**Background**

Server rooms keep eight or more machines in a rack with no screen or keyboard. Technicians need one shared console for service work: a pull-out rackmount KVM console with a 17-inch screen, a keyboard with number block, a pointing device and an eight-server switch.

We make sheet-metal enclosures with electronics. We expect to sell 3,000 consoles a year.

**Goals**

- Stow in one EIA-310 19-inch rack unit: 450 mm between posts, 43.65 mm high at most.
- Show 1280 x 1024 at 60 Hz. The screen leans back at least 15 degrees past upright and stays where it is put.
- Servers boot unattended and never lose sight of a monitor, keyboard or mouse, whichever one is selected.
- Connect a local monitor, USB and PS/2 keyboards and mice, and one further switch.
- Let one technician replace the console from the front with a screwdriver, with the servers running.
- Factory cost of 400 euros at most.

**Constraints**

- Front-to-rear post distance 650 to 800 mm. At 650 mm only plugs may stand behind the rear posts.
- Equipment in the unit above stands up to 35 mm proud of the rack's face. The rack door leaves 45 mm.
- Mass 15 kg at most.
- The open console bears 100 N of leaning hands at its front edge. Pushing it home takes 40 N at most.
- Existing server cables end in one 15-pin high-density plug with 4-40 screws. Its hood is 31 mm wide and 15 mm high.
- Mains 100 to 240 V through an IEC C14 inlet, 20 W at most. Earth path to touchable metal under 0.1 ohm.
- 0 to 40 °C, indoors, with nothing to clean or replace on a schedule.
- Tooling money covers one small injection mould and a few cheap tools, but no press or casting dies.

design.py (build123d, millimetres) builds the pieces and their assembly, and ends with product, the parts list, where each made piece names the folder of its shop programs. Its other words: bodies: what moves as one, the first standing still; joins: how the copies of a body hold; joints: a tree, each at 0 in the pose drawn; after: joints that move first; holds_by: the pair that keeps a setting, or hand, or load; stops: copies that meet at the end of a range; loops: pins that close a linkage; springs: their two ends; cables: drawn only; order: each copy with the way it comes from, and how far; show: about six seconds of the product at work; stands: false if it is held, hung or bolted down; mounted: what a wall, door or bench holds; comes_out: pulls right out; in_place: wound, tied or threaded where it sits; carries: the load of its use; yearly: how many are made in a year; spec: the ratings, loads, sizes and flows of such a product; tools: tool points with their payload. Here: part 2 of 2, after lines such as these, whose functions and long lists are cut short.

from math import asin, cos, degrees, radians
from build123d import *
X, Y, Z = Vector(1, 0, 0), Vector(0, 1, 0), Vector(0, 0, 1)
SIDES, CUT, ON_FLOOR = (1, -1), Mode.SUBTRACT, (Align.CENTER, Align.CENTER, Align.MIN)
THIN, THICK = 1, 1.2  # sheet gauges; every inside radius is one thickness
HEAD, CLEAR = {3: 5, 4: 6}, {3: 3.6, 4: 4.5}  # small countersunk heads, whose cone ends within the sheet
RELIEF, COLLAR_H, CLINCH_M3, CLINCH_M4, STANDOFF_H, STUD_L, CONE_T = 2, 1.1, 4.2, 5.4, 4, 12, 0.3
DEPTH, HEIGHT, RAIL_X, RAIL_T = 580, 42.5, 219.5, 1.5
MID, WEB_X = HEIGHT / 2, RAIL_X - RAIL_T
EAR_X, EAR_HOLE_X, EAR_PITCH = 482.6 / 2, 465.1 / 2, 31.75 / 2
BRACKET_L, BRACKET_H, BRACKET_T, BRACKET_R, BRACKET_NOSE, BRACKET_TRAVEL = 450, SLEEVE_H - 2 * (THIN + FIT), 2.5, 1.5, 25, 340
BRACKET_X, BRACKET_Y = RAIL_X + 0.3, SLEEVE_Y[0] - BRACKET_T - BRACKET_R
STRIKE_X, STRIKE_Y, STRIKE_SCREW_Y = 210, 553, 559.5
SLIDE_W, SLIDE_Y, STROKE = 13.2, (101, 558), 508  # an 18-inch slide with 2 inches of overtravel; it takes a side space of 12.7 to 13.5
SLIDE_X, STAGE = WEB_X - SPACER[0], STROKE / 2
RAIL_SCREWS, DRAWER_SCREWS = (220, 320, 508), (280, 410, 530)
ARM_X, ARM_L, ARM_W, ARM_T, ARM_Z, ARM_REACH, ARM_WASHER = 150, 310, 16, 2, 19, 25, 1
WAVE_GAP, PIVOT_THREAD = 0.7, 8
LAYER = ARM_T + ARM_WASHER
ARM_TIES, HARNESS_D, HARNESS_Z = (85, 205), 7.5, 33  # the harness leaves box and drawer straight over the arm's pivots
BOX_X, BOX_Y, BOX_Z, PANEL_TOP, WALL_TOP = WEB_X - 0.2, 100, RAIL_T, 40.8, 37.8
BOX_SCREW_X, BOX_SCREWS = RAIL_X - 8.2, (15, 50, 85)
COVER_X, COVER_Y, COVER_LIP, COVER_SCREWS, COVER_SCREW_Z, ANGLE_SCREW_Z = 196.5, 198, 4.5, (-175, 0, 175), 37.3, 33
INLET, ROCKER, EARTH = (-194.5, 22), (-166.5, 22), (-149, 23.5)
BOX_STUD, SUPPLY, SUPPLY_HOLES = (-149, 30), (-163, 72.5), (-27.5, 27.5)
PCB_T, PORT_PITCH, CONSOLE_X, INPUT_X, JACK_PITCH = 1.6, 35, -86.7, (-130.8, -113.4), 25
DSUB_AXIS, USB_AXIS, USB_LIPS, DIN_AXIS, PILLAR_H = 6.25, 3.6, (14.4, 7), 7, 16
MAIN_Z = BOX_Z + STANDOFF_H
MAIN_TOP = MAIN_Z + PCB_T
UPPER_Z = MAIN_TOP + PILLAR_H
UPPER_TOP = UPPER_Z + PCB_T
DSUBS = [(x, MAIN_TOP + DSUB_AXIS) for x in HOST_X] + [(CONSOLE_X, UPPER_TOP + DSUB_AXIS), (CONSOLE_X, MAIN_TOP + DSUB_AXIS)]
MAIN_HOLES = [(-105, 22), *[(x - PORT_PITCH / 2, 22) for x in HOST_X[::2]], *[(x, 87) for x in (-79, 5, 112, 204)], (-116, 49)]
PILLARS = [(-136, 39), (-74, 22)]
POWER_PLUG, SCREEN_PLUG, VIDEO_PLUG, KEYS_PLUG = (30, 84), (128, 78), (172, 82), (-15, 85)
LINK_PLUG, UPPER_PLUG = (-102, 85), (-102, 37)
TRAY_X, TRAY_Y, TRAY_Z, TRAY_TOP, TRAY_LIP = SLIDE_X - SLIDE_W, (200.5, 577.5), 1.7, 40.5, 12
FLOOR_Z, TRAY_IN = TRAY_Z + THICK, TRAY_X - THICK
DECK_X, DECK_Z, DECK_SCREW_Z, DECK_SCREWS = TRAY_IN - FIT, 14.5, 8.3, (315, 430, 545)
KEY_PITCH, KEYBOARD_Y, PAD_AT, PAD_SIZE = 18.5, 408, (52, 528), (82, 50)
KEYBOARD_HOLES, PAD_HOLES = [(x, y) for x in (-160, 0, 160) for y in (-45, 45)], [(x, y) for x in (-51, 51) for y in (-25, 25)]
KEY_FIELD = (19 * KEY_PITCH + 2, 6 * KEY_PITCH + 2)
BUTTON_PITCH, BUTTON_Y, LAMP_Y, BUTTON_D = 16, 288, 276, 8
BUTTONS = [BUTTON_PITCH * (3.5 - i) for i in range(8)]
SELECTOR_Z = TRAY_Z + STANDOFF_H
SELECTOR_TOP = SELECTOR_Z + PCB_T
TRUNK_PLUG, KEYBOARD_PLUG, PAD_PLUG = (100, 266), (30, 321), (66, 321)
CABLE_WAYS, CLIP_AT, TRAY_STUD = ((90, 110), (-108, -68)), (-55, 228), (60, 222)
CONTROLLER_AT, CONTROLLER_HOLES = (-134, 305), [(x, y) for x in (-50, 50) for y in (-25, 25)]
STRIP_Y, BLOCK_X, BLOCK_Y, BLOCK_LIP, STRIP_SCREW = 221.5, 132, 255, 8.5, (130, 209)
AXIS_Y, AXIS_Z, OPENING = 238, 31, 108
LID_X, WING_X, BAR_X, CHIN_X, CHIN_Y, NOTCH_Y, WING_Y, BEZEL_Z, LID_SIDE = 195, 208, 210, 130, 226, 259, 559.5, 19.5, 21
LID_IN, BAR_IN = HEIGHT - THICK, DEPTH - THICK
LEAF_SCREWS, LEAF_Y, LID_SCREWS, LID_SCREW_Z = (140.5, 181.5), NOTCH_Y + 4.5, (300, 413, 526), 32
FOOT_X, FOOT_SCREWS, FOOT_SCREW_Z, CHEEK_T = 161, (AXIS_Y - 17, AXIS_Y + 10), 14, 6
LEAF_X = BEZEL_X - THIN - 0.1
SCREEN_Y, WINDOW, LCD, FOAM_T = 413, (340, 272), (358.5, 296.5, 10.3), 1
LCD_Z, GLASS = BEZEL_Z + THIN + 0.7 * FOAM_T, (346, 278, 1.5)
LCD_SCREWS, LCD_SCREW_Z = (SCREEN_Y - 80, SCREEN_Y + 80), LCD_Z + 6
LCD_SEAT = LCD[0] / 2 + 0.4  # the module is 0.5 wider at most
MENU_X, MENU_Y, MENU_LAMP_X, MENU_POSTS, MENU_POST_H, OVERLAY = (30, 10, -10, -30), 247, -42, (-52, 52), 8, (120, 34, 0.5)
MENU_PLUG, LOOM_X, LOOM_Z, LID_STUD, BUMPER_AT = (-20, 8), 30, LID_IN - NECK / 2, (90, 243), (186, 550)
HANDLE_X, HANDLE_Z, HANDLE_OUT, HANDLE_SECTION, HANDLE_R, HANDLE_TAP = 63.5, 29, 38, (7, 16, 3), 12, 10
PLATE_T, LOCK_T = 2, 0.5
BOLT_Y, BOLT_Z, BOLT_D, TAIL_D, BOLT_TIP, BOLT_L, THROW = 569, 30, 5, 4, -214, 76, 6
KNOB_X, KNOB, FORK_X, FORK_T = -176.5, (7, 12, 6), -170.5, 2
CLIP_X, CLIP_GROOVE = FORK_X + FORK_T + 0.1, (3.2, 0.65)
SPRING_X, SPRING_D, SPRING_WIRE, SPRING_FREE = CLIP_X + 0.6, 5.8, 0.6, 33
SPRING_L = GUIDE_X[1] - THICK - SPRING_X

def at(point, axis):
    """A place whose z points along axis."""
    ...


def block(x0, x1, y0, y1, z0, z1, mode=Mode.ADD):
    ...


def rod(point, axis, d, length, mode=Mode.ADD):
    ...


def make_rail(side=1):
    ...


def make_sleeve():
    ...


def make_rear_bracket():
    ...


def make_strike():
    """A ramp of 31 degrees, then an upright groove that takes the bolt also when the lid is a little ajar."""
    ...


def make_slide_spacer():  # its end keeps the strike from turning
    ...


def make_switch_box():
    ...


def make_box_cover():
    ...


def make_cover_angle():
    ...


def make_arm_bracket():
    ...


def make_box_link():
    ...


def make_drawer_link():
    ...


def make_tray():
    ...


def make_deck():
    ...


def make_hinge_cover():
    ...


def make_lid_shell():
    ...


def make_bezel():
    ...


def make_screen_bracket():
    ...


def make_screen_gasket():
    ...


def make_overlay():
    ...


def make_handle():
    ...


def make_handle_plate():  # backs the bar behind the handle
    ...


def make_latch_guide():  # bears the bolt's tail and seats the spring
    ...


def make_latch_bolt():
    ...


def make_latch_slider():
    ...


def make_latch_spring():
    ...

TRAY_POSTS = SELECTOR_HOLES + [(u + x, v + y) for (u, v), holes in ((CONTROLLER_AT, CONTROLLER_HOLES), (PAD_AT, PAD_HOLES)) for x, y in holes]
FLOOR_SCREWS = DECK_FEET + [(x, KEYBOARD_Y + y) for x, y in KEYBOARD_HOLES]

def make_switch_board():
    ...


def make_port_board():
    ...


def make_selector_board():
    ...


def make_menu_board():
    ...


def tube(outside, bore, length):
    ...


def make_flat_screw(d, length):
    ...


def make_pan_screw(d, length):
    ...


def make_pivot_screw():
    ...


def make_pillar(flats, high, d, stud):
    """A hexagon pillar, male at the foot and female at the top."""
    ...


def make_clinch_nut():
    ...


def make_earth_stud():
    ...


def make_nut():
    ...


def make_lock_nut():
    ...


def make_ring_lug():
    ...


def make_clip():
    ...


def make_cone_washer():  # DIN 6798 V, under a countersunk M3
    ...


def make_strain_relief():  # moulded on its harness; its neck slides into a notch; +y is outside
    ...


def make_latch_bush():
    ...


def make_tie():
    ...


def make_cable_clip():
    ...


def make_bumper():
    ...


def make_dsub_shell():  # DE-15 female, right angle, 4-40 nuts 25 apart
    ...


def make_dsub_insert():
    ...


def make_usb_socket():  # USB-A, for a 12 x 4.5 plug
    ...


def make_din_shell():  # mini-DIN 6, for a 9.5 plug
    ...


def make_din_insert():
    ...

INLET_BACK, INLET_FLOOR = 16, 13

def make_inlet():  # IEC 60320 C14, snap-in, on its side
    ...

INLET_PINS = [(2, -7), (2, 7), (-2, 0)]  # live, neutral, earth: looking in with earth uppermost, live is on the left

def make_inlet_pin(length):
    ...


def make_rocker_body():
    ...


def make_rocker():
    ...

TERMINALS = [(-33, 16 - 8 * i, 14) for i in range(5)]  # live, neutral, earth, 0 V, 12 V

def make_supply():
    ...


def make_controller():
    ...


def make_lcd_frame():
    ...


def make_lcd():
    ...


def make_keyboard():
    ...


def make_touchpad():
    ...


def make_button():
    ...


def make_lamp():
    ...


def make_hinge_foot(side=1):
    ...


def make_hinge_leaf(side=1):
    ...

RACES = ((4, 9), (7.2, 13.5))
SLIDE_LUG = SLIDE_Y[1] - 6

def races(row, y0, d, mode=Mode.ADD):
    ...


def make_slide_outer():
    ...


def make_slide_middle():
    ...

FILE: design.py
def make_slide_inner():
    y0, y1 = SLIDE_Y[0] + 4, SLIDE_Y[1]
    with BuildPart() as member:
        block(0, 6.2, y0, y1, -9, 9)
        block(1.2, 6.2, y0, y1, -6.5, 6.5, CUT)
        races(RACES[0], y0, 3.1, CUT)
        block(1.2, 8, SLIDE_LUG - STAGE - 6, SLIDE_LUG - STAGE, -6, 6)
        block(1.2, 4.8, 450, 495, -2.5, 2.5)  # the lock-out's release lever
        for y in DRAWER_SCREWS:
            rod((0, y, 0), X, 7, 2.7)
            rod((0, y, 0), X, 4, 2.7, CUT)
    return member.part


def beside(x, y=0):
    """Both sides of a piece that is drawn for the left side about its middle height."""
    return [Pos(x, y, MID), Pos(-x, y, MID) * Rot(0, 180, 0)]


def panel(x, z):
    return Pos(x, THIN, z)


def copies(name, count, first=1):
    return [f"{name}-{i}" for i in range(first, first + count)]

LID = Pos(0, AXIS_Y, AXIS_Z) * Rot(OPENING, 0, 0) * Pos(0, -AXIS_Y, -AXIS_Z)
MENU = LID * Pos(0, MENU_Y, BEZEL_Z + MENU_POST_H + PCB_T) * Rot(180, 0, 0)
BOX_PIVOT, DRAWER_PIVOT = BOX_Y + ARM_REACH, TRAY_Y[0] - ARM_REACH
FOLD = degrees(asin((DRAWER_PIVOT - BOX_PIVOT) / 2 / ARM_L))
BOX_LINK = Pos(ARM_X, BOX_PIVOT, ARM_Z - LAYER) * Rot(0, 0, 180 - FOLD)
DRAWER_LINK = Pos(ARM_X, DRAWER_PIVOT, ARM_Z - 2 * LAYER) * Rot(0, 0, 180 + FOLD)
ELBOW = (ARM_X - ARM_L * cos(radians(FOLD)), (BOX_PIVOT + DRAWER_PIVOT) / 2)
PIVOTS = [(ARM_X, BOX_PIVOT, ARM_Z - LAYER), (*ELBOW, ARM_Z - 2 * LAYER), (ARM_X, DRAWER_PIVOT, ARM_Z - 2 * LAYER)]
SUPPLY_Z = BOX_Z + THIN
STUDS = [(Pos(*BOX_STUD, BOX_Z), THIN), (Pos(*TRAY_STUD, TRAY_Z), THICK), (LID * Pos(*LID_STUD, HEIGHT) * Rot(180, 0, 0), THICK)]
BONDS = [place * Pos(0, 0, t) for place, t in STUDS]  # the bare faces round the earth studs of box, drawer and lid
# By stud, height and turn; the inlet's lug lies alone under the first nut
LUGS = [BONDS[i] * Pos(0, 0, LOCK_T + z) * Rot(0, 0, a) for i, z, a in ((0, 0, 0), (0, 4, -90), (0, 4.8, -135), (1, 0, 90), (1, 0.8, -90), (2, 0, -90))]
NUT_LUGS = (1, 3, 5, 6)

if __name__ == "__main__":
    m3, m4, m4_long, pan = make_flat_screw(3, 5), make_flat_screw(4, 5), make_flat_screw(4, 12), make_pan_screw(3, 5)
    pan4, standoff, menu_post = make_pan_screw(4, 8), tube(CLINCH_M3, 3, STANDOFF_H), tube(CLINCH_M3, 3, MENU_POST_H)
    sleeve, rear_bracket, strike, spacer = make_sleeve(), make_rear_bracket(), make_strike(), make_slide_spacer()
    outer, middle, inner = make_slide_outer(), make_slide_middle(), make_slide_inner()
    dsub, insert, usb, din, din_insert = make_dsub_shell(), make_dsub_insert(), make_usb_socket(), make_din_shell(), make_din_insert()
    jack, pillar, pin = make_pillar(4.75, 4.8, 2.85, 5), make_pillar(5, PILLAR_H, 3, 5), make_inlet_pin(12)
    arm_bracket, pivot, arm_washer, tie = make_arm_bracket(), make_pivot_screw(), tube(10, 5.3, ARM_WASHER), make_tie()
    relief, button, lamp, bumper, screen_bracket = make_strain_relief(), make_button(), make_lamp(), make_bumper(), make_screen_bracket()
    toothed, wave, lug, nut, lock_nut = tube(8, 4.3, LOCK_T), tube(10, 5.3, 0.5), make_ring_lug(), make_nut(), make_lock_nut()
    stud, cone, small_toothed = make_earth_stud(), make_cone_washer(), tube(6, 3.2, LOCK_T)
    assembly = Compound(children=[
        Location() * make_switch_box(),  # Switch box-1
        Location() * make_box_cover(),  # Box cover-1
        Pos(0, BOX_Y - THIN, HEIGHT - THIN) * make_cover_angle(),  # Cover angle-1
        *[at((x, 0, COVER_SCREW_Z), -Y) * m3 for x in COVER_SCREWS],  # Cover screw
        *[at((x, BOX_Y, ANGLE_SCREW_Z), Y) * small_toothed for x in COVER_SCREWS],  # Cover washer
        *[at((x, BOX_Y + LOCK_T, ANGLE_SCREW_Z), Y) * pan for x in COVER_SCREWS],  # Angle screw
        Location() * make_rail(1),  # Left rail-1
        Location() * make_rail(-1),  # Right rail-1
        *[place * sleeve for place in beside(RAIL_X)],  # Sleeve
        *[place * rear_bracket for place in beside(BRACKET_X, BRACKET_Y)],  # Rear bracket
        *[place * strike for place in beside(STRIKE_X)],  # Strike
        *[at((s * RAIL_X, STRIKE_SCREW_Y, MID), s * X) * make_flat_screw(4, 8) for s in SIDES],  # Strike screw
        *[at((s * BOX_SCREW_X, y, 0), -Z) * cone for s in SIDES for y in BOX_SCREWS],  # Rail washer
        *[at((s * BOX_SCREW_X, y, 0), -Z) * m3 for s in SIDES for y in BOX_SCREWS],  # Box screw
        *[place * outer for place in beside(TRAY_X)],  # Slide outer
        *[place * middle for place in beside(TRAY_X)],  # Slide middle
        *[place * inner for place in beside(TRAY_X)],  # Slide inner
        *[place * spacer for place in beside(SLIDE_X)],  # Slide spacer
        *[at((s * RAIL_X, y, MID), s * X) * m4_long for s in SIDES for y in RAIL_SCREWS],  # Rail screw
        *[Pos(x, y, BOX_Z) * standoff for x, y in MAIN_HOLES + PILLARS],  # Box standoff
        Pos(0, 0, MAIN_Z) * make_switch_board(),  # Switch board-1
        *[Pos(x, y, MAIN_TOP) * pan for x, y in MAIN_HOLES],  # Board screw
        *[Pos(x, y, MAIN_TOP) * pillar for x, y in PILLARS],  # Pillar
        Pos(0, 0, UPPER_Z) * make_port_board(),  # Port board-1
        *[Pos(x, y, UPPER_TOP) * pan for x, y in PILLARS],  # Pillar screw
        *[panel(*place) * dsub for place in DSUBS[:9]],  # Host socket
        *[panel(*place) * insert for place in DSUBS[:9]],  # Host insert
        panel(*DSUBS[9]) * dsub,  # Video socket-1
        panel(*DSUBS[9]) * insert,  # Video insert-1
        *[at((x + s * JACK_PITCH / 2, 0, z), -Y) * jack for x, z in DSUBS for s in SIDES],  # Jack screw
        *[panel(x, MAIN_TOP + USB_AXIS) * usb for x in INPUT_X],  # USB socket
        panel(INPUT_X[0], UPPER_TOP + DIN_AXIS) * din,  # Mouse socket-1
        panel(INPUT_X[0], UPPER_TOP + DIN_AXIS) * din_insert,  # Mouse insert-1
        panel(INPUT_X[1], UPPER_TOP + DIN_AXIS) * din,  # Keyboard socket-1
        panel(INPUT_X[1], UPPER_TOP + DIN_AXIS) * din_insert,  # Keyboard insert-1
        panel(*INLET) * make_inlet(),  # Inlet-1
        *[panel(INLET[0] + x, INLET[1] + z) * pin for x, z in INLET_PINS[:2]],  # Inlet pin
        panel(INLET[0] + INLET_PINS[2][0], INLET[1]) * make_inlet_pin(15),  # Inlet earth pin-1
        panel(*ROCKER) * make_rocker_body(),  # Mains switch-1
        panel(*ROCKER) * Rot(-10, 0, 0) * make_rocker(),  # Rocker-1
        at((EARTH[0], THIN, EARTH[1]), Y) * make_clinch_nut(),  # Earth clinch nut-1
        at((EARTH[0], 0, EARTH[1]), -Y) * tube(9, 4.3, 0.8),  # Earth washer-1
        at((EARTH[0], -0.8, EARTH[1]), -Y) * pan4,  # Earth screw-1
        *[place * stud for place, _ in STUDS],  # Earth stud
        *[place * toothed for place in BONDS],  # Toothed washer
        *[place * lug for place in LUGS],  # Earth lug
        *[LUGS[i - 1] * Pos(0, 0, 0.8) * nut for i in NUT_LUGS],  # Earth nut
        Pos(*SUPPLY, SUPPLY_Z) * make_supply(),  # Power supply-1
        *[at((SUPPLY[0] + x, SUPPLY[1], BOX_Z), -Z) * m3 for x in SUPPLY_HOLES],  # Supply screw
        Pos(ARM_X, BOX_Y, HARNESS_Z) * relief,  # Strain relief-1
        Pos(ARM_X, TRAY_Y[0], HARNESS_Z) * Rot(0, 0, 180) * relief,  # Strain relief-2
        LID * Pos(LOOM_X, CHIN_Y, LOOM_Z) * Rot(0, 0, 180) * relief,  # Strain relief-3
        Pos(ARM_X, BOX_Y, ARM_Z) * arm_bracket,  # Arm bracket-1
        Pos(ARM_X, TRAY_Y[0], ARM_Z - LAYER) * Rot(0, 0, 180) * arm_bracket,  # Arm bracket-2
        BOX_LINK * make_box_link(),  # Box link-1
        DRAWER_LINK * make_drawer_link(),  # Drawer link-1
        *[at((x, y, z - WAVE_GAP), -Z) * pivot for x, y, z in PIVOTS],  # Pivot screw
        *[Pos(x, y, z - WAVE_GAP) * wave for x, y, z in PIVOTS],  # Wave washer
        *[Pos(x, y, z + LAYER + ARM_T) * lock_nut for x, y, z in PIVOTS],  # Pivot nut
        *[Pos(x, y, z + ARM_T) * arm_washer for x, y, z in PIVOTS],  # Pivot washer
        *[link * Pos(x, 0, 0) * tie for link in (BOX_LINK, DRAWER_LINK) for x in ARM_TIES],  # Cable tie
        Location() * make_tray(),  # Tray-1
        *[at((s * TRAY_IN, y, MID), -s * X) * m4 for s in SIDES for y in DRAWER_SCREWS],  # Drawer screw
        *[Pos(x, y, TRAY_Z) * standoff for x, y in TRAY_POSTS],  # Tray standoff
        Pos(0, 0, SELECTOR_Z) * make_selector_board(),  # Selector board-1

        Pos(*CONTROLLER_AT, SELECTOR_Z) * make_controller(),  # Display controller-1
        Pos(*CLIP_AT, FLOOR_Z) * Rot(0, 0, 90) * make_cable_clip(),  # Cable clip-1
        *[Pos(x, y, SELECTOR_TOP) * pan for x, y in TRAY_POSTS],  # Tray board screw
        *[Pos(x, BUTTON_Y, SELECTOR_TOP) * button for x in BUTTONS],  # Port button
        *[Pos(x, LAMP_Y, SELECTOR_TOP) * lamp for x in BUTTONS],  # Port LED
        Pos(0, KEYBOARD_Y, FLOOR_Z) * make_keyboard(),  # Keyboard-1
        Pos(*PAD_AT, SELECTOR_Z) * make_touchpad(),  # Touchpad-1
        Location() * make_deck(),  # Deck-1
        *[at((s * TRAY_X, y, DECK_SCREW_Z), s * X) * m3 for s in SIDES for y in DECK_SCREWS],  # Deck screw
        *[at((x, y, TRAY_Z), -Z) * m3 for x, y in FLOOR_SCREWS],  # Floor screw
        Location() * make_hinge_cover(),  # Hinge cover-1
        *[Pos(s * STRIP_SCREW[0], STRIP_SCREW[1], HEIGHT) * m3 for s in SIDES],  # Hinge cover screw
        Location() * make_hinge_foot(1),  # Left hinge foot-1
        Location() * make_hinge_foot(-1),  # Right hinge foot-1
        *[at((s * TRAY_X, y, FOOT_SCREW_Z), s * X) * make_flat_screw(4, 6) for s in SIDES for y in FOOT_SCREWS],  # Foot screw
        LID * make_hinge_leaf(1),  # Left hinge leaf-1
        LID * make_hinge_leaf(-1),  # Right hinge leaf-1
        *[LID * Pos(s * x, LEAF_Y, HEIGHT) * m3 for s in SIDES for x in LEAF_SCREWS],  # Leaf screw
        LID * make_lid_shell(),  # Lid shell-1
        LID * make_bezel(),  # Bezel-1
        *[LID * at((s * LID_X, LID_SCREWS[0], LID_SCREW_Z), s * X) * make_flat_screw(3, 6) for s in SIDES],  # Leaf side screw
        *[LID * at((s * LID_X, y, LID_SCREW_Z), s * X) * m3 for s in SIDES for y in LID_SCREWS[1:]],  # Bezel screw
        *[LID * Pos(s * LCD_SEAT, SCREEN_Y, BEZEL_Z + THIN) * Rot(0, 0, 90 - s * 90) * screen_bracket for s in SIDES],  # Screen bracket
        LID * Pos(0, SCREEN_Y, BEZEL_Z + THIN) * make_screen_gasket(),  # Screen gasket-1
        LID * Pos(0, SCREEN_Y, LCD_Z) * make_lcd_frame(),  # LCD frame-1
        LID * Pos(0, SCREEN_Y, LCD_Z) * make_lcd(),  # LCD-1
        *[LID * at((s * (LCD_SEAT + THIN), y, LCD_SCREW_Z), s * X) * pan for s in SIDES for y in LCD_SCREWS],  # LCD screw
        *[LID * Pos(x, MENU_Y, BEZEL_Z) * menu_post for x in MENU_POSTS],  # Menu standoff
        MENU * make_menu_board(),  # Menu board-1
        *[MENU * at((x, 0, 0), -Z) * pan for x in MENU_POSTS],  # Menu screw
        *[MENU * Pos(x, 0, PCB_T) * button for x in MENU_X],  # Menu button
        MENU * Pos(MENU_LAMP_X, 0, PCB_T) * lamp,  # Power LED-1
        LID * Pos(0, MENU_Y, BEZEL_Z - OVERLAY[2]) * make_overlay(),  # Overlay-1
        *[LID * Pos(s * BUMPER_AT[0], BUMPER_AT[1], BEZEL_Z) * bumper for s in SIDES],  # Bumper
        LID * Pos(0, DEPTH, HANDLE_Z) * make_handle(),  # Handle-1
        LID * Pos(0, BAR_IN, HANDLE_Z) * Rot(90, 0, 0) * make_handle_plate(),  # Handle plate-1
        *[LID * at((s * HANDLE_X, BAR_IN - PLATE_T, HANDLE_Z), -Y) * toothed for s in SIDES],  # Handle washer
        *[LID * at((s * HANDLE_X, BAR_IN - PLATE_T - LOCK_T, HANDLE_Z), -Y) * make_pan_screw(4, 10) for s in SIDES],  # Handle screw
        LID * Pos(0, BOLT_Y, LID_IN) * make_latch_guide(),  # Latch guide-1
        LID * at((-WING_X, BOLT_Y, BOLT_Z), X) * make_latch_bush(),  # Latch bush-1
        LID * at((BOLT_TIP, BOLT_Y, BOLT_Z), X) * make_latch_bolt(),  # Latch bolt-1
        LID * Pos(KNOB_X, BAR_IN, BOLT_Z) * Rot(-90, 0, 0) * make_latch_slider(),  # Latch slider-1
        LID * Plane((CLIP_X, BOLT_Y, BOLT_Z), Z, X).location * make_clip(),  # Latch clip-1
        LID * at((SPRING_X, BOLT_Y, BOLT_Z), X) * make_latch_spring(),  # Latch spring-1
    ])


def made(name, finish="#1a1a1a paint", material="steel DC01"):
    return {name: {"folder": name.lower().replace(" ", "_"), "material": material, "finish": finish}}


def bought(names, what, finish="zinc steel", material="steel", **more):
    return {name: {"bought": what, "finish": finish, "material": material, **more} for name in names.split(", ")}


def thread(male, d, a, b):
    return {"male": male, "d": d, "pitch": {2.85: 0.635, 3: 0.5, 4: 0.7}[d], "from": a, "to": b}


def tapped(d, depth, axis, points):
    return [thread(False, d, point, Vector(point) + depth * axis) for point in points]


def flat_screws(names, d, length, kind="locking patch", finish="blackened steel"):
    return bought(names, f"small-head countersunk screw M{d} x {length}, head {HEAD[d]} x 90 deg, cross recess, {kind}", finish,
                  threads=[thread(True, d, (0, 0, (d - HEAD[d]) / 2), (0, 0, -length))])


def hinge(hand, s):  # its grip eases just before shut, so that the lid's weight lays it on its bumpers
    what = ("one-way friction torque hinge, 5 N m closing and 2.5 N m opening, closing friction halved over the last 5 degrees, "
            f"{hand.lower()} hand, with stop and side brackets")
    feet = tapped(4, CHEEK_T, -s * X, [(s * TRAY_IN, y, FOOT_SCREW_Z) for y in FOOT_SCREWS])
    back = tapped(3, 4.5, -Z, [(s * x, LEAF_Y, LID_IN) for x in LEAF_SCREWS])
    side = tapped(3, CHEEK_T, -s * X, [(s * LEAF_X, LID_SCREWS[0], LID_SCREW_Z)])
    return {**bought(f"{hand} hinge foot", what, threads=feet), **bought(f"{hand} hinge leaf", what, threads=back + side)}


def on_lid(x, y, z):
    return (LID * Pos(x, y, z)).position


def put(pieces, way, travel=30):
    return {"put": [pieces] if isinstance(pieces, str) else pieces, "from": way, "travel": travel}


def from_sides(name, each, sign=1, travel=15):
    """The left copies go in from one side, then the right ones from the other."""
    return [put(copies(name, each, 1 + i * each), sign * s * X, travel) for i, s in enumerate(SIDES)]


def group(name, first, *steps):
    return {"group": name, "steps": [{"put": [first]}, *steps]}


def earth(stud, lugs, way):
    """The washer, lugs and nuts of one earth stud, in their order."""
    names = [f"Toothed washer-{stud}"]
    for i in lugs:
        names += [f"Earth lug-{i}"] + [f"Earth nut-{n}" for n, under in enumerate(NUT_LUGS, 1) if under == i]
    return [put(name, way, 50) for name in names]


def pivot_parts(i):
    return [f"{name}-{i}" for name in ("Pivot screw", "Wave washer", "Pivot washer", "Pivot nut")]


def cable(d, colour, *through):
    return {"d": d, "finish": f"{colour} plastic", "through": through}


def terminal(i):
    return "frame", Vector(*SUPPLY, SUPPLY_Z) + Vector(TERMINALS[i])


def inlet_tab(i):
    return "frame", (INLET[0] + INLET_PINS[i][0], THIN + INLET_BACK + 7, INLET[1] + INLET_PINS[i][1])


def along(body, link, x, sign, aside=0):
    point = (link * Pos(x, aside, ARM_T + HARNESS_D / 2)).position
    return body, point, sign * link.x_axis.direction


FRONT, BACK = LID.y_axis.direction, LID.z_axis.direction  # the lid's own ways: to its handle, out of its back
LUG_ENDS = [(body, (place * Pos(0, -13, 2)).position) for body, place in zip(["frame"] * 3 + ["drawer"] * 2 + ["lid"], LUGS)]
BOX_EXIT, DRAWER_ENTRY = ("frame", (ARM_X, BOX_Y, HARNESS_Z), Y), ("drawer", (ARM_X, TRAY_Y[0], HARNESS_Z), Y)
ALONG_ARM = [BOX_EXIT, *[along("box link", BOX_LINK, x, 1) for x in ARM_TIES], along("box link", BOX_LINK, ARM_L - 10, 1, 25),
             ("box link", (ELBOW[0] - 16, ELBOW[1], ARM_Z + 2), Y), along("drawer link", DRAWER_LINK, ARM_L - 10, -1, -25),
             *[along("drawer link", DRAWER_LINK, x, -1) for x in ARM_TIES[::-1]], DRAWER_ENTRY, ("drawer", (ARM_X - 35, 214, 10), -X)]
TO_SCREEN = [("drawer", (x, y, z), way) for x, y, z, way in ((60, 208, 6, -X), (-55, 210, 6, -X), (-73, 230, 6, Y), (-73, 255, 7, Y), (-73, 290, 10, Y))]
CONTROLLER_IN = Vector(*CONTROLLER_AT, SELECTOR_TOP + 2) + 54 * X
OVER_HINGE = [("drawer", (*CLIP_AT, FLOOR_Z + 3.5), X), ("drawer", (LOOM_X - 35, 216, 8), X), ("lid", on_lid(LOOM_X, CHIN_Y, LOOM_Z), FRONT)]
OUT = {"left stage": STAGE, "right stage": STAGE, "drawer": STAGE}
STANDOFFS, POSTS = len(MAIN_HOLES + PILLARS), len(TRAY_POSTS)
SLIDE = f"ball slide 35 x 12.7 x 457, three members, {STROKE} travel, 45 kg a pair, with lock-out, release lever and disconnect"
HOST, VIDEO = "DE-15 socket, right angle, yellow", "DE-15 socket, right angle, blue"
JACK_NUTS = tapped(2.85, 6, Y, [(s * JACK_PITCH / 2, 0, 0) for s in SIDES])
SCREEN = "17-inch TFT module 1280 x 1024 in its steel frame, LED backlight, 8 W"
MAINS_INLET, MAINS_SWITCH = "IEC C14 inlet 250 V 10 A, snap-in", "rocker switch 250 V 6 A, 21 x 9.5, snap-in"

product = {
    "name": "1U rack console with 17-inch LCD and 8-port KVM switch",
    "yearly": 3000,
    "pieces": {
        **made("Switch box"), **made("Box cover"), **made("Cover angle"), **made("Left rail"), **made("Right rail"),
        **made("Sleeve"), **made("Rear bracket"), **made("Arm bracket"), **made("Tray"), **made("Deck"), **made("Hinge cover"),
        **made("Lid shell"), **made("Bezel"), **made("Screen bracket"), **made("Latch guide"),
        **made("Box link", "zinc steel"), **made("Drawer link", "zinc steel"), **made("Handle plate", "zinc steel"),
        **made("Handle", material="mild steel S235"), **made("Strike", "black anodised aluminium", "aluminium 6063-T6"),
        **made("Slide spacer", "aluminium", "aluminium 6063-T6"),
        **made("Latch bolt", "nickel", "free-cutting steel 11SMnPb30"), **made("Latch slider", "#45484c plastic", "ABS"),
        **made("Latch spring", "stainless steel", "stainless steel 304"),
        **made("Screen gasket", "black foam", "foam"), **made("Overlay", "#202020 plastic", "PC"),
        **made("Switch board", "green plastic", "FR4"), **made("Port board", "green plastic", "FR4"),
        **made("Selector board", "green plastic", "FR4"), **made("Menu board", "green plastic", "FR4"),
        **flat_screws("Cover screw, Supply screw, Deck screw, Floor screw, Hinge cover screw, Leaf screw, Bezel screw", 3, 5),
        **flat_screws("Leaf side screw", 3, 6), **flat_screws("Drawer screw", 4, 5), **flat_screws("Foot screw", 4, 6),
        **flat_screws("Strike screw", 4, 8), **flat_screws("Rail screw", 4, 12), **flat_screws("Box screw", 3, 5, "bright", "zinc steel"),
        **bought("Angle screw, Board screw, Pillar screw, Tray board screw, LCD screw, Menu screw", "ISO7045 M3x5"),
        **bought("Earth screw", "ISO7045 M4x8"), **bought("Handle screw", "ISO7045 M4x10"), **bought("Earth washer", "ISO7089 M4"),
        **bought("Earth clinch nut", "CLINCH M4"), **bought("Earth stud", f"STUD M4x{STUD_L}"), **bought("Earth nut", "ISO4032 M4"),
        **bought("Toothed washer, Handle washer", "toothed lock washer DIN 6798 A 4.3"), **bought("Earth lug", "ring terminal M4", "tin", "copper"),
        **bought("Cover washer", "toothed lock washer DIN 6798 A 3.2"), **bought("Rail washer", "countersunk toothed lock washer DIN 6798 V 3.2"),
        **bought("Box standoff, Tray standoff", f"STANDOFF M3x{STANDOFF_H}"), **bought("Menu standoff", f"STANDOFF M3x{MENU_POST_H}"),
        **bought("Latch clip", "DIN6799 3.2"), **bought("Bumper", "FOOT 8x5", "black rubber", "rubber"),
        **bought("Latch bush", "snap-in plain bearing 5 x 7 for 1.2 mm sheet", "black plastic", "acetal (POM)"),
        **bought("Pivot washer", "NYLON M5", "white plastic", "PA6"),
        **bought("Wave washer", "DIN137 M5"), **bought("Pivot nut", "ISO10511 M4"),
        **bought("Pivot screw", f"shoulder screw M4 x {PIVOT_THREAD}, shoulder 5 x {LAYER + WAVE_GAP}",
                 threads=[thread(True, 4, (0, 0, -LAYER - WAVE_GAP), (0, 0, -LAYER - WAVE_GAP - PIVOT_THREAD))]),
        **bought("Pillar", "hexagon pillar M3 x 16, male and female", "brass", "brass",
                 threads=[thread(True, 3, (0, 0, 0), (0, 0, -5)), thread(False, 3, (0, 0, PILLAR_H), (0, 0, PILLAR_H - 6))]),
        **bought("Jack screw", "D-sub jack screw 4-40 UNC", "nickel", "brass", threads=[thread(True, 2.85, (0, 0, 0), (0, 0, -5))]),
        **bought("Strain relief", f"slide-in strain relief grommet, neck 10 x 10, moulded on a harness of up to {HARNESS_D} mm", "black rubber", "rubber"),
        **bought("Cable clip", "self-adhesive cable clip 16 x 8", "black plastic", "PA6"),
        **bought("Cable tie", "cable tie 2.5 x 100", "black plastic", "PA6", flexible=True),
        **bought("Slide outer", SLIDE, grams=230, threads=tapped(4, 3, -X, [(SLIDE_W, y, 0) for y in RAIL_SCREWS])),
        **bought("Slide middle", SLIDE, grams=220),
        **bought("Slide inner", SLIDE, grams=130, threads=tapped(4, 2.7, X, [(0, y, 0) for y in DRAWER_SCREWS])),
        **hinge("Left", 1), **hinge("Right", -1),
        **bought("Host socket", HOST, "nickel", grams=8, threads=JACK_NUTS), **bought("Host insert", HOST, "#f2dc28 plastic", "PBT"),
        **bought("Video socket", VIDEO, "nickel", grams=8, threads=JACK_NUTS), **bought("Video insert", VIDEO, "#2c44a8 plastic", "PBT"),
        **bought("Mouse socket", "mini-DIN 6 socket, green", "nickel", grams=4),
        **bought("Mouse insert", "mini-DIN 6 socket, green", "#58c896 plastic", "PBT"),
        **bought("Keyboard socket", "mini-DIN 6 socket, purple", "nickel", grams=4),
        **bought("Keyboard insert", "mini-DIN 6 socket, purple", "#8c8cd8 plastic", "PBT"),
        **bought("USB socket", "USB-A socket, right angle", "nickel", grams=2, inside="black plastic"),
        **bought("Inlet", MAINS_INLET, "black plastic", "PA6 V0"), **bought("Inlet pin, Inlet earth pin", MAINS_INLET, "nickel", "brass"),
        **bought("Mains switch, Rocker", MAINS_SWITCH, "black plastic", "PA6 V0"),
        **bought("Power supply", "enclosed power supply 100-240 V to 12 V 25 W, with fuse", "aluminium", "aluminium", grams=200,
                 threads=tapped(3, 5, Z, [(x, 0, 0) for x in SUPPLY_HOLES])),
        **bought("Display controller", "LCD controller, VGA to LVDS with LED driver, 12 V 2 W", "green plastic", "FR4", grams=45),
        **bought("LCD", SCREEN, "#101216 plastic", "glass", grams=350),
        **bought("LCD frame", SCREEN, grams=1000,
                 threads=[t for s in SIDES for t in tapped(3, 5, -s * X, [(s * LCD[0] / 2, y - SCREEN_Y, LCD_SCREW_Z - LCD_Z) for y in LCD_SCREWS])]),
        **bought("Keyboard", "keyboard module, 99 keys, PS/2, 5 V", "#242424 plastic", "ABS", grams=380,
                 threads=tapped(3, 5, Z, [(x, y, 0) for x, y in KEYBOARD_HOLES])),
        **bought("Touchpad", "touchpad module with two buttons on a mounting plate, PS/2, 5 V", "#2c2c2c plastic", "ABS", grams=60),
        **bought("Port button, Menu button", "tact switch 6 x 6 with round cap", "#303030 plastic", "PA6"),
        **bought("Port LED, Power LED", "green LED 3 mm on a spacer, 4 mA, 0.01 W", "green plastic", "epoxy"),
    },
    "bodies": {
        "frame": ["Switch box-1"],
        "left middle": ["Slide middle-1"], "right middle": ["Slide middle-2"],
        "drawer": ["Tray-1", "Deck-1", "Hinge cover-1", "Keyboard-1", "Touchpad-1", "Selector board-1", "Display controller-1",
                   "Arm bracket-2", "Strain relief-2", "Cable clip-1", *pivot_parts(3), "Left hinge foot-1", "Right hinge foot-1",
                   *copies("Slide inner", 2), *copies("Drawer screw", 6), *copies("Deck screw", 6), *copies("Foot screw", 4),
                   *copies("Hinge cover screw", 2), *copies("Tray standoff", POSTS), *copies("Tray board screw", POSTS),
                   *copies("Floor screw", len(FLOOR_SCREWS)), *copies("Port button", 8), *copies("Port LED", 8),
                   "Earth stud-2", "Toothed washer-2", *copies("Earth lug", 2, 4), "Earth nut-3"],
        "lid": ["Lid shell-1", "Bezel-1", "LCD frame-1", "LCD-1", "Screen gasket-1", "Menu board-1", "Power LED-1", "Overlay-1", "Handle-1",
                "Latch guide-1", "Latch spring-1", "Strain relief-3", "Left hinge leaf-1", "Right hinge leaf-1", *copies("Leaf screw", 4),
                *copies("Bezel screw", 4), *copies("Screen bracket", 2), *copies("LCD screw", 4), *copies("Menu standoff", 2),
                *copies("Menu screw", 2), *copies("Menu button", 4), *copies("Bumper", 2), *copies("Handle screw", 2),
                *copies("Handle washer", 2), *copies("Leaf side screw", 2), "Handle plate-1", "Latch bush-1",
                "Earth stud-3", "Toothed washer-3", "Earth lug-6", "Earth nut-4"],
        "bolt": ["Latch bolt-1", "Latch slider-1", "Latch clip-1"],
        "box link": ["Box link-1", *pivot_parts(2), *copies("Cable tie", 2)],
        "drawer link": ["Drawer link-1", *copies("Cable tie", 2, 3)],
        "left bracket": ["Rear bracket-1"], "right bracket": ["Rear bracket-2"], "rocker": ["Rocker-1"],
    },
    "joins": [
        ["Sleeve-1", "Left rail-1", "weld"], ["Sleeve-2", "Right rail-1", "weld"],
        *[[a, b, "weld"] for a, b in (("Cover angle-1", "Box cover-1"), ("Arm bracket-1", "Switch box-1"), ("Arm bracket-2", "Tray-1"),
                                      ("Screen bracket-1", "Bezel-1"), ("Screen bracket-2", "Bezel-1"), ("Latch guide-1", "Lid shell-1"))],  # spot welds
        *[[a, "Switch box-1", "press"] for a in copies("Box standoff", STANDOFFS) + ["Earth clinch nut-1", "Earth stud-1"]],
        *[[a, "Tray-1", "press"] for a in copies("Tray standoff", POSTS) + ["Earth stud-2"]], ["Earth stud-3", "Lid shell-1", "press"],
        *[[a, "Bezel-1", "press"] for a in copies("Menu standoff", 2)],
        *[[a, "Switch board-1", "solder"] for a in copies("Host socket", 8) + copies("USB socket", 2) + ["Video socket-1"]],
        *[[a, "Port board-1", "solder"] for a in ("Host socket-9", "Mouse socket-1", "Keyboard socket-1")],
        *[[a, "Selector board-1", "solder"] for a in copies("Port button", 8) + copies("Port LED", 8)],
        *[[a, "Menu board-1", "solder"] for a in copies("Menu button", 4) + ["Power LED-1"]],
        *[[a, "Bezel-1", "glue"] for a in copies("Bumper", 2) + ["Screen gasket-1", "Overlay-1"]],
        ["Cable clip-1", "Tray-1", "glue"],  # all these by their own adhesive tape
        ["Inlet-1", "Switch box-1", "snap"], ["Mains switch-1", "Switch box-1", "snap"], ["Latch bush-1", "Lid shell-1", "snap"],
        *[[f"Cable tie-{i + 1}", link, "tie"] for i, link in enumerate(["Box link-1"] * 2 + ["Drawer link-1"] * 2)],
    ],

    "joints": [
        # One pull moves all three slides, in any order; the lock-out holds the drawer right out, the latch holds it home
        {"name": "left stage", "type": "slide", "on": "frame", "moves": "left middle", "at": (SLIDE_X, 350, MID), "axis": Y, "range": [0, STAGE]},
        {"name": "right stage", "type": "slide", "on": "frame", "moves": "right middle", "at": (-SLIDE_X, 350, MID), "axis": Y,
         "range": [0, STAGE], "after": {"left stage": STAGE}},
        {"name": "drawer", "type": "slide", "on": "left middle", "moves": "drawer", "at": (0, 350, MID), "axis": Y, "range": [0, STAGE],
         "after": {"left stage": STAGE, "right stage": STAGE}, "holds_by": ["Slide inner-1", "Slide middle-1"]},
        # The lid also shuts with the drawer home if the knob is drawn
        {"name": "lid", "type": "hinge", "on": "drawer", "moves": "lid", "at": (FOOT_X, AXIS_Y, AXIS_Z), "axis": X, "range": [-OPENING, 0],
         "after": OUT, "holds_by": ["Left hinge leaf-1", "Left hinge foot-1"]},
        {"name": "latch", "type": "slide", "on": "lid", "moves": "bolt", "at": on_lid(KNOB_X, BOLT_Y, BOLT_Z), "axis": X, "range": [0, THROW]},
        # The arm's pivots turn only as far as the drawer leads them
        {"name": "arm root", "type": "hinge", "on": "frame", "moves": "box link", "at": PIVOTS[0], "axis": Z},
        {"name": "arm elbow", "type": "hinge", "on": "box link", "moves": "drawer link", "at": PIVOTS[1], "axis": Z},
        *[{"name": f"{hand} depth", "type": "slide", "on": "frame", "moves": f"{hand} bracket", "at": (s * BRACKET_X, 250, MID), "axis": -Y,
           "range": [0, BRACKET_TRAVEL], "comes_out": True} for hand, s in (("left", 1), ("right", -1))],
        {"name": "mains", "type": "hinge", "on": "frame", "moves": "rocker", "at": (ROCKER[0], THIN, ROCKER[1]), "axis": X, "range": [0, 20],
         "holds_by": ["Rocker-1", "Mains switch-1"]},
    ],
    "loops": [{"between": ["drawer link", "drawer"], "at": PIVOTS[2], "axis": Z}],
    "stops": [
        *[{"joint": joint, "at": end, "between": pair} for end in (0, STAGE) for joint, pair in (
            ("left stage", ["Slide middle-1", "Slide outer-1"]), ("right stage", ["Slide middle-2", "Slide outer-2"]),
            ("drawer", ["Slide inner-1", "Slide middle-1"]))],
        {"joint": "lid", "at": 0, "between": ["Left hinge leaf-1", "Left hinge foot-1"]},
        *[{"joint": "lid", "at": -OPENING, "between": [bumper, "Deck-1"]} for bumper in copies("Bumper", 2)],
        *[{"joint": "latch", "at": end, "between": ["Latch slider-1", "Lid shell-1"]} for end in (0, THROW)],
    ],
    "springs": [{"copy": "Latch spring-1", "from": ["bolt", on_lid(SPRING_X, BOLT_Y, BOLT_Z)],
                 "to": ["lid", on_lid(SPRING_X + SPRING_L, BOLT_Y, BOLT_Z)]}],
    "cables": [  # a lead is drawn as one cable with its return; plugs and push-on terminals are left off
        cable(2, "brown", (*inlet_tab(0), Y), ("frame", (ROCKER[0], THIN + 19, ROCKER[1] - 3.5), -Y)),  # live to the rocker
        cable(2, "brown", ("frame", (ROCKER[0], THIN + 19, ROCKER[1] + 3.5), Y), ("frame", (-190, 41, 24), -X), ("frame", (-209, 66, 24), Y),
              (*terminal(0), -Z)),
        cable(2, "blue", (*inlet_tab(1), Y), ("frame", (-207, 58, 28), Y), (*terminal(1), -Z)),  # neutral
        cable(2, "green", (*inlet_tab(2), Y), ("frame", (-180, 36, 8), X), ("frame", (-156, 10, 5), X), (*LUG_ENDS[0], Y)),  # protective earth
        cable(2, "green", (*LUG_ENDS[1], -X), ("frame", (-195, 42, 12), -X), ("frame", (-209, 58, 19), Y), (*terminal(2), -Z)),
        *[cable(1.6, colour, (*terminal(i), Z), ("frame", (-190, 60 - dx, 34), X), ("frame", (-110, 66 - dx, 34), X),
                ("frame", (POWER_PLUG[0] + dx, POWER_PLUG[1], MAIN_TOP), -Z)) for i, colour, dx in ((3, "black", -2), (4, "red", 2))],  # 12 V
        cable(4, "grey", ("frame", (*LINK_PLUG, MAIN_TOP), Z), ("frame", (LINK_PLUG[0], 55, 38), -Y), ("frame", (*UPPER_PLUG, UPPER_TOP), -Z)),
        # The harness: one sleeve between its strain reliefs, round the video's three coaxial lines and syncs, 12 V, the keys and an earth core
        cable(HARNESS_D, "black", *ALONG_ARM[:-1]),
        *[cable(d, colour, ("frame", (*plug, MAIN_TOP), Z), ("frame", (ARM_X - 15 * way, 74, 27), way * X), *ALONG_ARM, *onward)
          for d, colour, plug, way, onward in (
              (3.5, "black", VIDEO_PLUG, -1, [*TO_SCREEN, ("drawer", CONTROLLER_IN + 4 * Y, -X)]),
              (2.5, "red", SCREEN_PLUG, 1, [*TO_SCREEN, ("drawer", CONTROLLER_IN - 4 * Y, -X)]),
              (3, "grey", KEYS_PLUG, 1, [("drawer", (TRUNK_PLUG[0], BLOCK_Y - 6, FLOOR_Z + 3.5), Y), ("drawer", (*TRUNK_PLUG, SELECTOR_TOP + 2), Y)]))],
        cable(2, "green", (*LUG_ENDS[2], Y - X), ("frame", (-155, 44, 34), X), ("frame", (-110, 72, 36), X), ("frame", (ARM_X - 15, 78, 31), X),
              *ALONG_ARM, (*LUG_ENDS[3], -X)),
        cable(2, "grey", ("drawer", (*KEYBOARD_PLUG, SELECTOR_TOP + 1), Y), ("drawer", (KEYBOARD_PLUG[0], KEYBOARD_Y - KEY_FIELD[1] / 2 - 5, 8), Y)),
        cable(2, "grey", ("drawer", (*PAD_PLUG, SELECTOR_TOP + 1), Y), ("drawer", (176, 334, 6), X), ("drawer", (187, 348, 6), Y),
              ("drawer", (187, 480, 6), Y), ("drawer", (PAD_AT[0] + PAD_SIZE[0] / 2 + 6, PAD_AT[1], DECK_Z - 4), -X)),
        # The screen's and the menu's leads and the lid's earth lie along the hinge in a slack loop, and twist as it turns
        *[cable(d, "black", ("drawer", (CONTROLLER_AT[0] + 36 + dx, CONTROLLER_AT[1] - 28, SELECTOR_TOP + 2), -Y),
                ("drawer", (CONTROLLER_AT[0] + 40 + dx, BLOCK_Y - 4, FLOOR_Z + 3.5), -Y), *OVER_HINGE, *onward) for d, dx, onward in (
            (3, -2, [("lid", on_lid(LOOM_X, 252, LOOM_Z), FRONT), ("lid", on_lid(LOOM_X, SCREEN_Y - LCD[1] / 2, LCD_Z + 8), FRONT)]),
            (3, 2, [("lid", on_lid(0, 230, 27), -X), ("lid", (MENU * Pos(*MENU_PLUG, PCB_T + 2)).position, FRONT)]))],
        cable(1.6, "green", (*LUG_ENDS[4], -X), ("drawer", (LOOM_X - 20, 214, 6), -X), ("drawer", (LOOM_X - 32, 226, 6), Y), OVER_HINGE[-1], (*LUG_ENDS[5], X)),
    ],
    "order": [  # welded pieces are joined and coated before anything else goes on
        group("switch board", "Switch board-1", *[put([f"Host socket-{i}", f"Host insert-{i}"], Z) for i in range(1, 9)],
              put(["Video socket-1", "Video insert-1"], Z), put(copies("USB socket", 2), Z)),
        group("port board", "Port board-1", put(["Host socket-9", "Host insert-9"], Z), put(["Mouse socket-1", "Mouse insert-1"], Z),
              put(["Keyboard socket-1", "Keyboard insert-1"], Z)),
        group("selector", "Selector board-1", put(copies("Port button", 8) + copies("Port LED", 8), Z)),
        group("menu", "Menu board-1", put(copies("Menu button", 4) + ["Power LED-1"], -BACK)),
        group("cover", "Box cover-1", put("Cover angle-1", -Z)),
        *[group(f"{hand.lower()} rail", f"{hand} rail-1", put(f"Sleeve-{i}", out), put(f"Strike-{i}", -out), put(f"Strike screw-{i}", out),
                put(f"Slide spacer-{i}", -out), put([f"Slide {member}-{i}" for member in ("outer", "middle", "inner")], -out),
                put(copies("Rail screw", 3, 3 * i - 2), out)) for hand, i, out in (("Left", 1, X), ("Right", 2, -X))],
        group("screen", "Bezel-1", put(copies("Screen bracket", 2), BACK), put(copies("Menu standoff", 2), -BACK), put("Strain relief-3", BACK),
              put("Screen gasket-1", BACK), put(["LCD frame-1", "LCD-1"], BACK), *from_sides("LCD screw", 2, travel=25), put("@menu", BACK),
              put(copies("Menu screw", 2), BACK), put(["Overlay-1", *copies("Bumper", 2)], -BACK)),
        group("lid", "Lid shell-1", put("Latch guide-1", -BACK), put("Earth stud-3", BACK), *earth(3, [6], -BACK),
              put("Latch bush-1", -X), put("Handle-1", FRONT), put("Handle plate-1", -FRONT),
              put(copies("Handle washer", 2), -FRONT), put(copies("Handle screw", 2), -FRONT),
              {"put": ["Latch slider-1"], "path": [-7 * FRONT, -45 * BACK]}, put("Latch spring-1", -BACK, 45), put("Latch bolt-1", -X, 80),
              put("Latch clip-1", -BACK, 45), put(["Left hinge leaf-1", "Left hinge foot-1"], -BACK, 60),
              put(["Right hinge leaf-1", "Right hinge foot-1"], -BACK, 60), put(copies("Leaf screw", 4), BACK),
              put("@screen", -BACK, 60), *from_sides("Leaf side screw", 1), *from_sides("Bezel screw", 2)),
        group("drawer", "Tray-1", put("Arm bracket-2", -Y), put(copies("Tray standoff", POSTS) + ["Earth stud-2"], -Z), *earth(2, [4, 5], Z),
              put("Strain relief-2", Z), put("Cable clip-1", Z, 50), put("@selector", Z, 50),
              put(["Display controller-1", "Keyboard-1", "Touchpad-1"], Z, 50), put(copies("Tray board screw", POSTS), Z, 50),
              put(copies("Floor screw", len(KEYBOARD_HOLES), 3), -Z), put("@lid", Z, 60), *from_sides("Foot screw", 2),
              {"put": ["Deck-1"], "path": [14 * Z, 25 * Y, 40 * Z]}, *from_sides("Deck screw", 3), put(copies("Floor screw", 2), -Z),
              {"put": ["Hinge cover-1"], "path": [4 * FRONT, -36 * Y, 6 * FRONT, -150 * Y]}, put(copies("Hinge cover screw", 2), Z, 15)),
        {"put": ["Switch box-1"]}, put("Arm bracket-1", Y), put(copies("Box standoff", STANDOFFS) + ["Earth stud-1"], -Z),
        {"put": ["Earth clinch nut-1"], "path": [5 * Y, 30 * Z]}, put("Earth washer-1", -Y), put("Earth screw-1", -Y),
        put(["Inlet-1", "Inlet earth pin-1", *copies("Inlet pin", 2)], -Y), put(["Mains switch-1", "Rocker-1"], -Y),
        *earth(1, [1, 2, 3], Z),
        {"put": ["@switch board"], "path": [7 * Y, 50 * Z]}, put(copies("Board screw", len(MAIN_HOLES)) + copies("Pillar", 2), Z, 50),
        {"put": ["@port board"], "path": [8 * Y, 30 * Z]}, put(copies("Pillar screw", 2), Z), put(copies("Jack screw", 20), -Y),
        put("Power supply-1", Z, 50), put(copies("Supply screw", 2), -Z),
        put("Strain relief-1", Z), put("@cover", Z), put(copies("Cover screw", 3), -Y),
        put(copies("Cover washer", 3), Y, 110), put(copies("Angle screw", 3), Y, 110),
        put("@left rail", X), put("@right rail", -X), put(copies("Rail washer", 6), -Z), put(copies("Box screw", 6), -Z),
        put("@drawer", Y, 420), *from_sides("Drawer screw", 3, -1),
        put(["Pivot washer-1", "Pivot washer-3"], -Z), put("Box link-1", -Z), put("Pivot washer-2", -Z), put("Drawer link-1", -Z),
        put(copies("Wave washer", 3), -Z), put(copies("Pivot screw", 3), -Z),
        *[{"put": [name], "path": [7 * Z, s * 30 * X, -40 * Z]} for name, s in zip(copies("Pivot nut", 3), (1, -1, 1))],
        *[{"put": [name], "in_place": "tied"} for name in copies("Cable tie", 4)],  # drawn tight with the drawer right out
        put(copies("Rear bracket", 2), -Y, BRACKET_L + 20),
    ],
    "show": [
        {"move": OUT, "seconds": 1.4}, {"light": True, "seconds": 0.6},
        {"move": {"lid": -OPENING, "latch": THROW}, "seconds": 1.2}, {"move": dict.fromkeys(OUT, 0), "seconds": 1.2},
        {"move": {"latch": 0}, "seconds": 0.3}, {"move": {"latch": THROW}, "seconds": 0.3},
        {"move": OUT, "seconds": 1.2}, {"move": {"lid": 0, "latch": 0}, "seconds": 1.2},
    ],
    "stands": False,
    "mounted": ["Left rail-1", "Right rail-1", *copies("Rear bracket", 2)],
    "carries": [{"on": ["Deck-1"], "newtons": 100}],
    "spec": {
        "size": [2 * EAR_X, None, None], "grams": 13300, "volts": 230, "watts": 13,  # it runs on 100 to 240 V
        "mates": [["Left rail-1", "rack 19 1U"], ["Inlet-1", "C14"]],
        "swap": {"pull": Y, "grip": "Handle-1", "tools": True},  # latched shut, once the rack's four front screws are out
    },
}
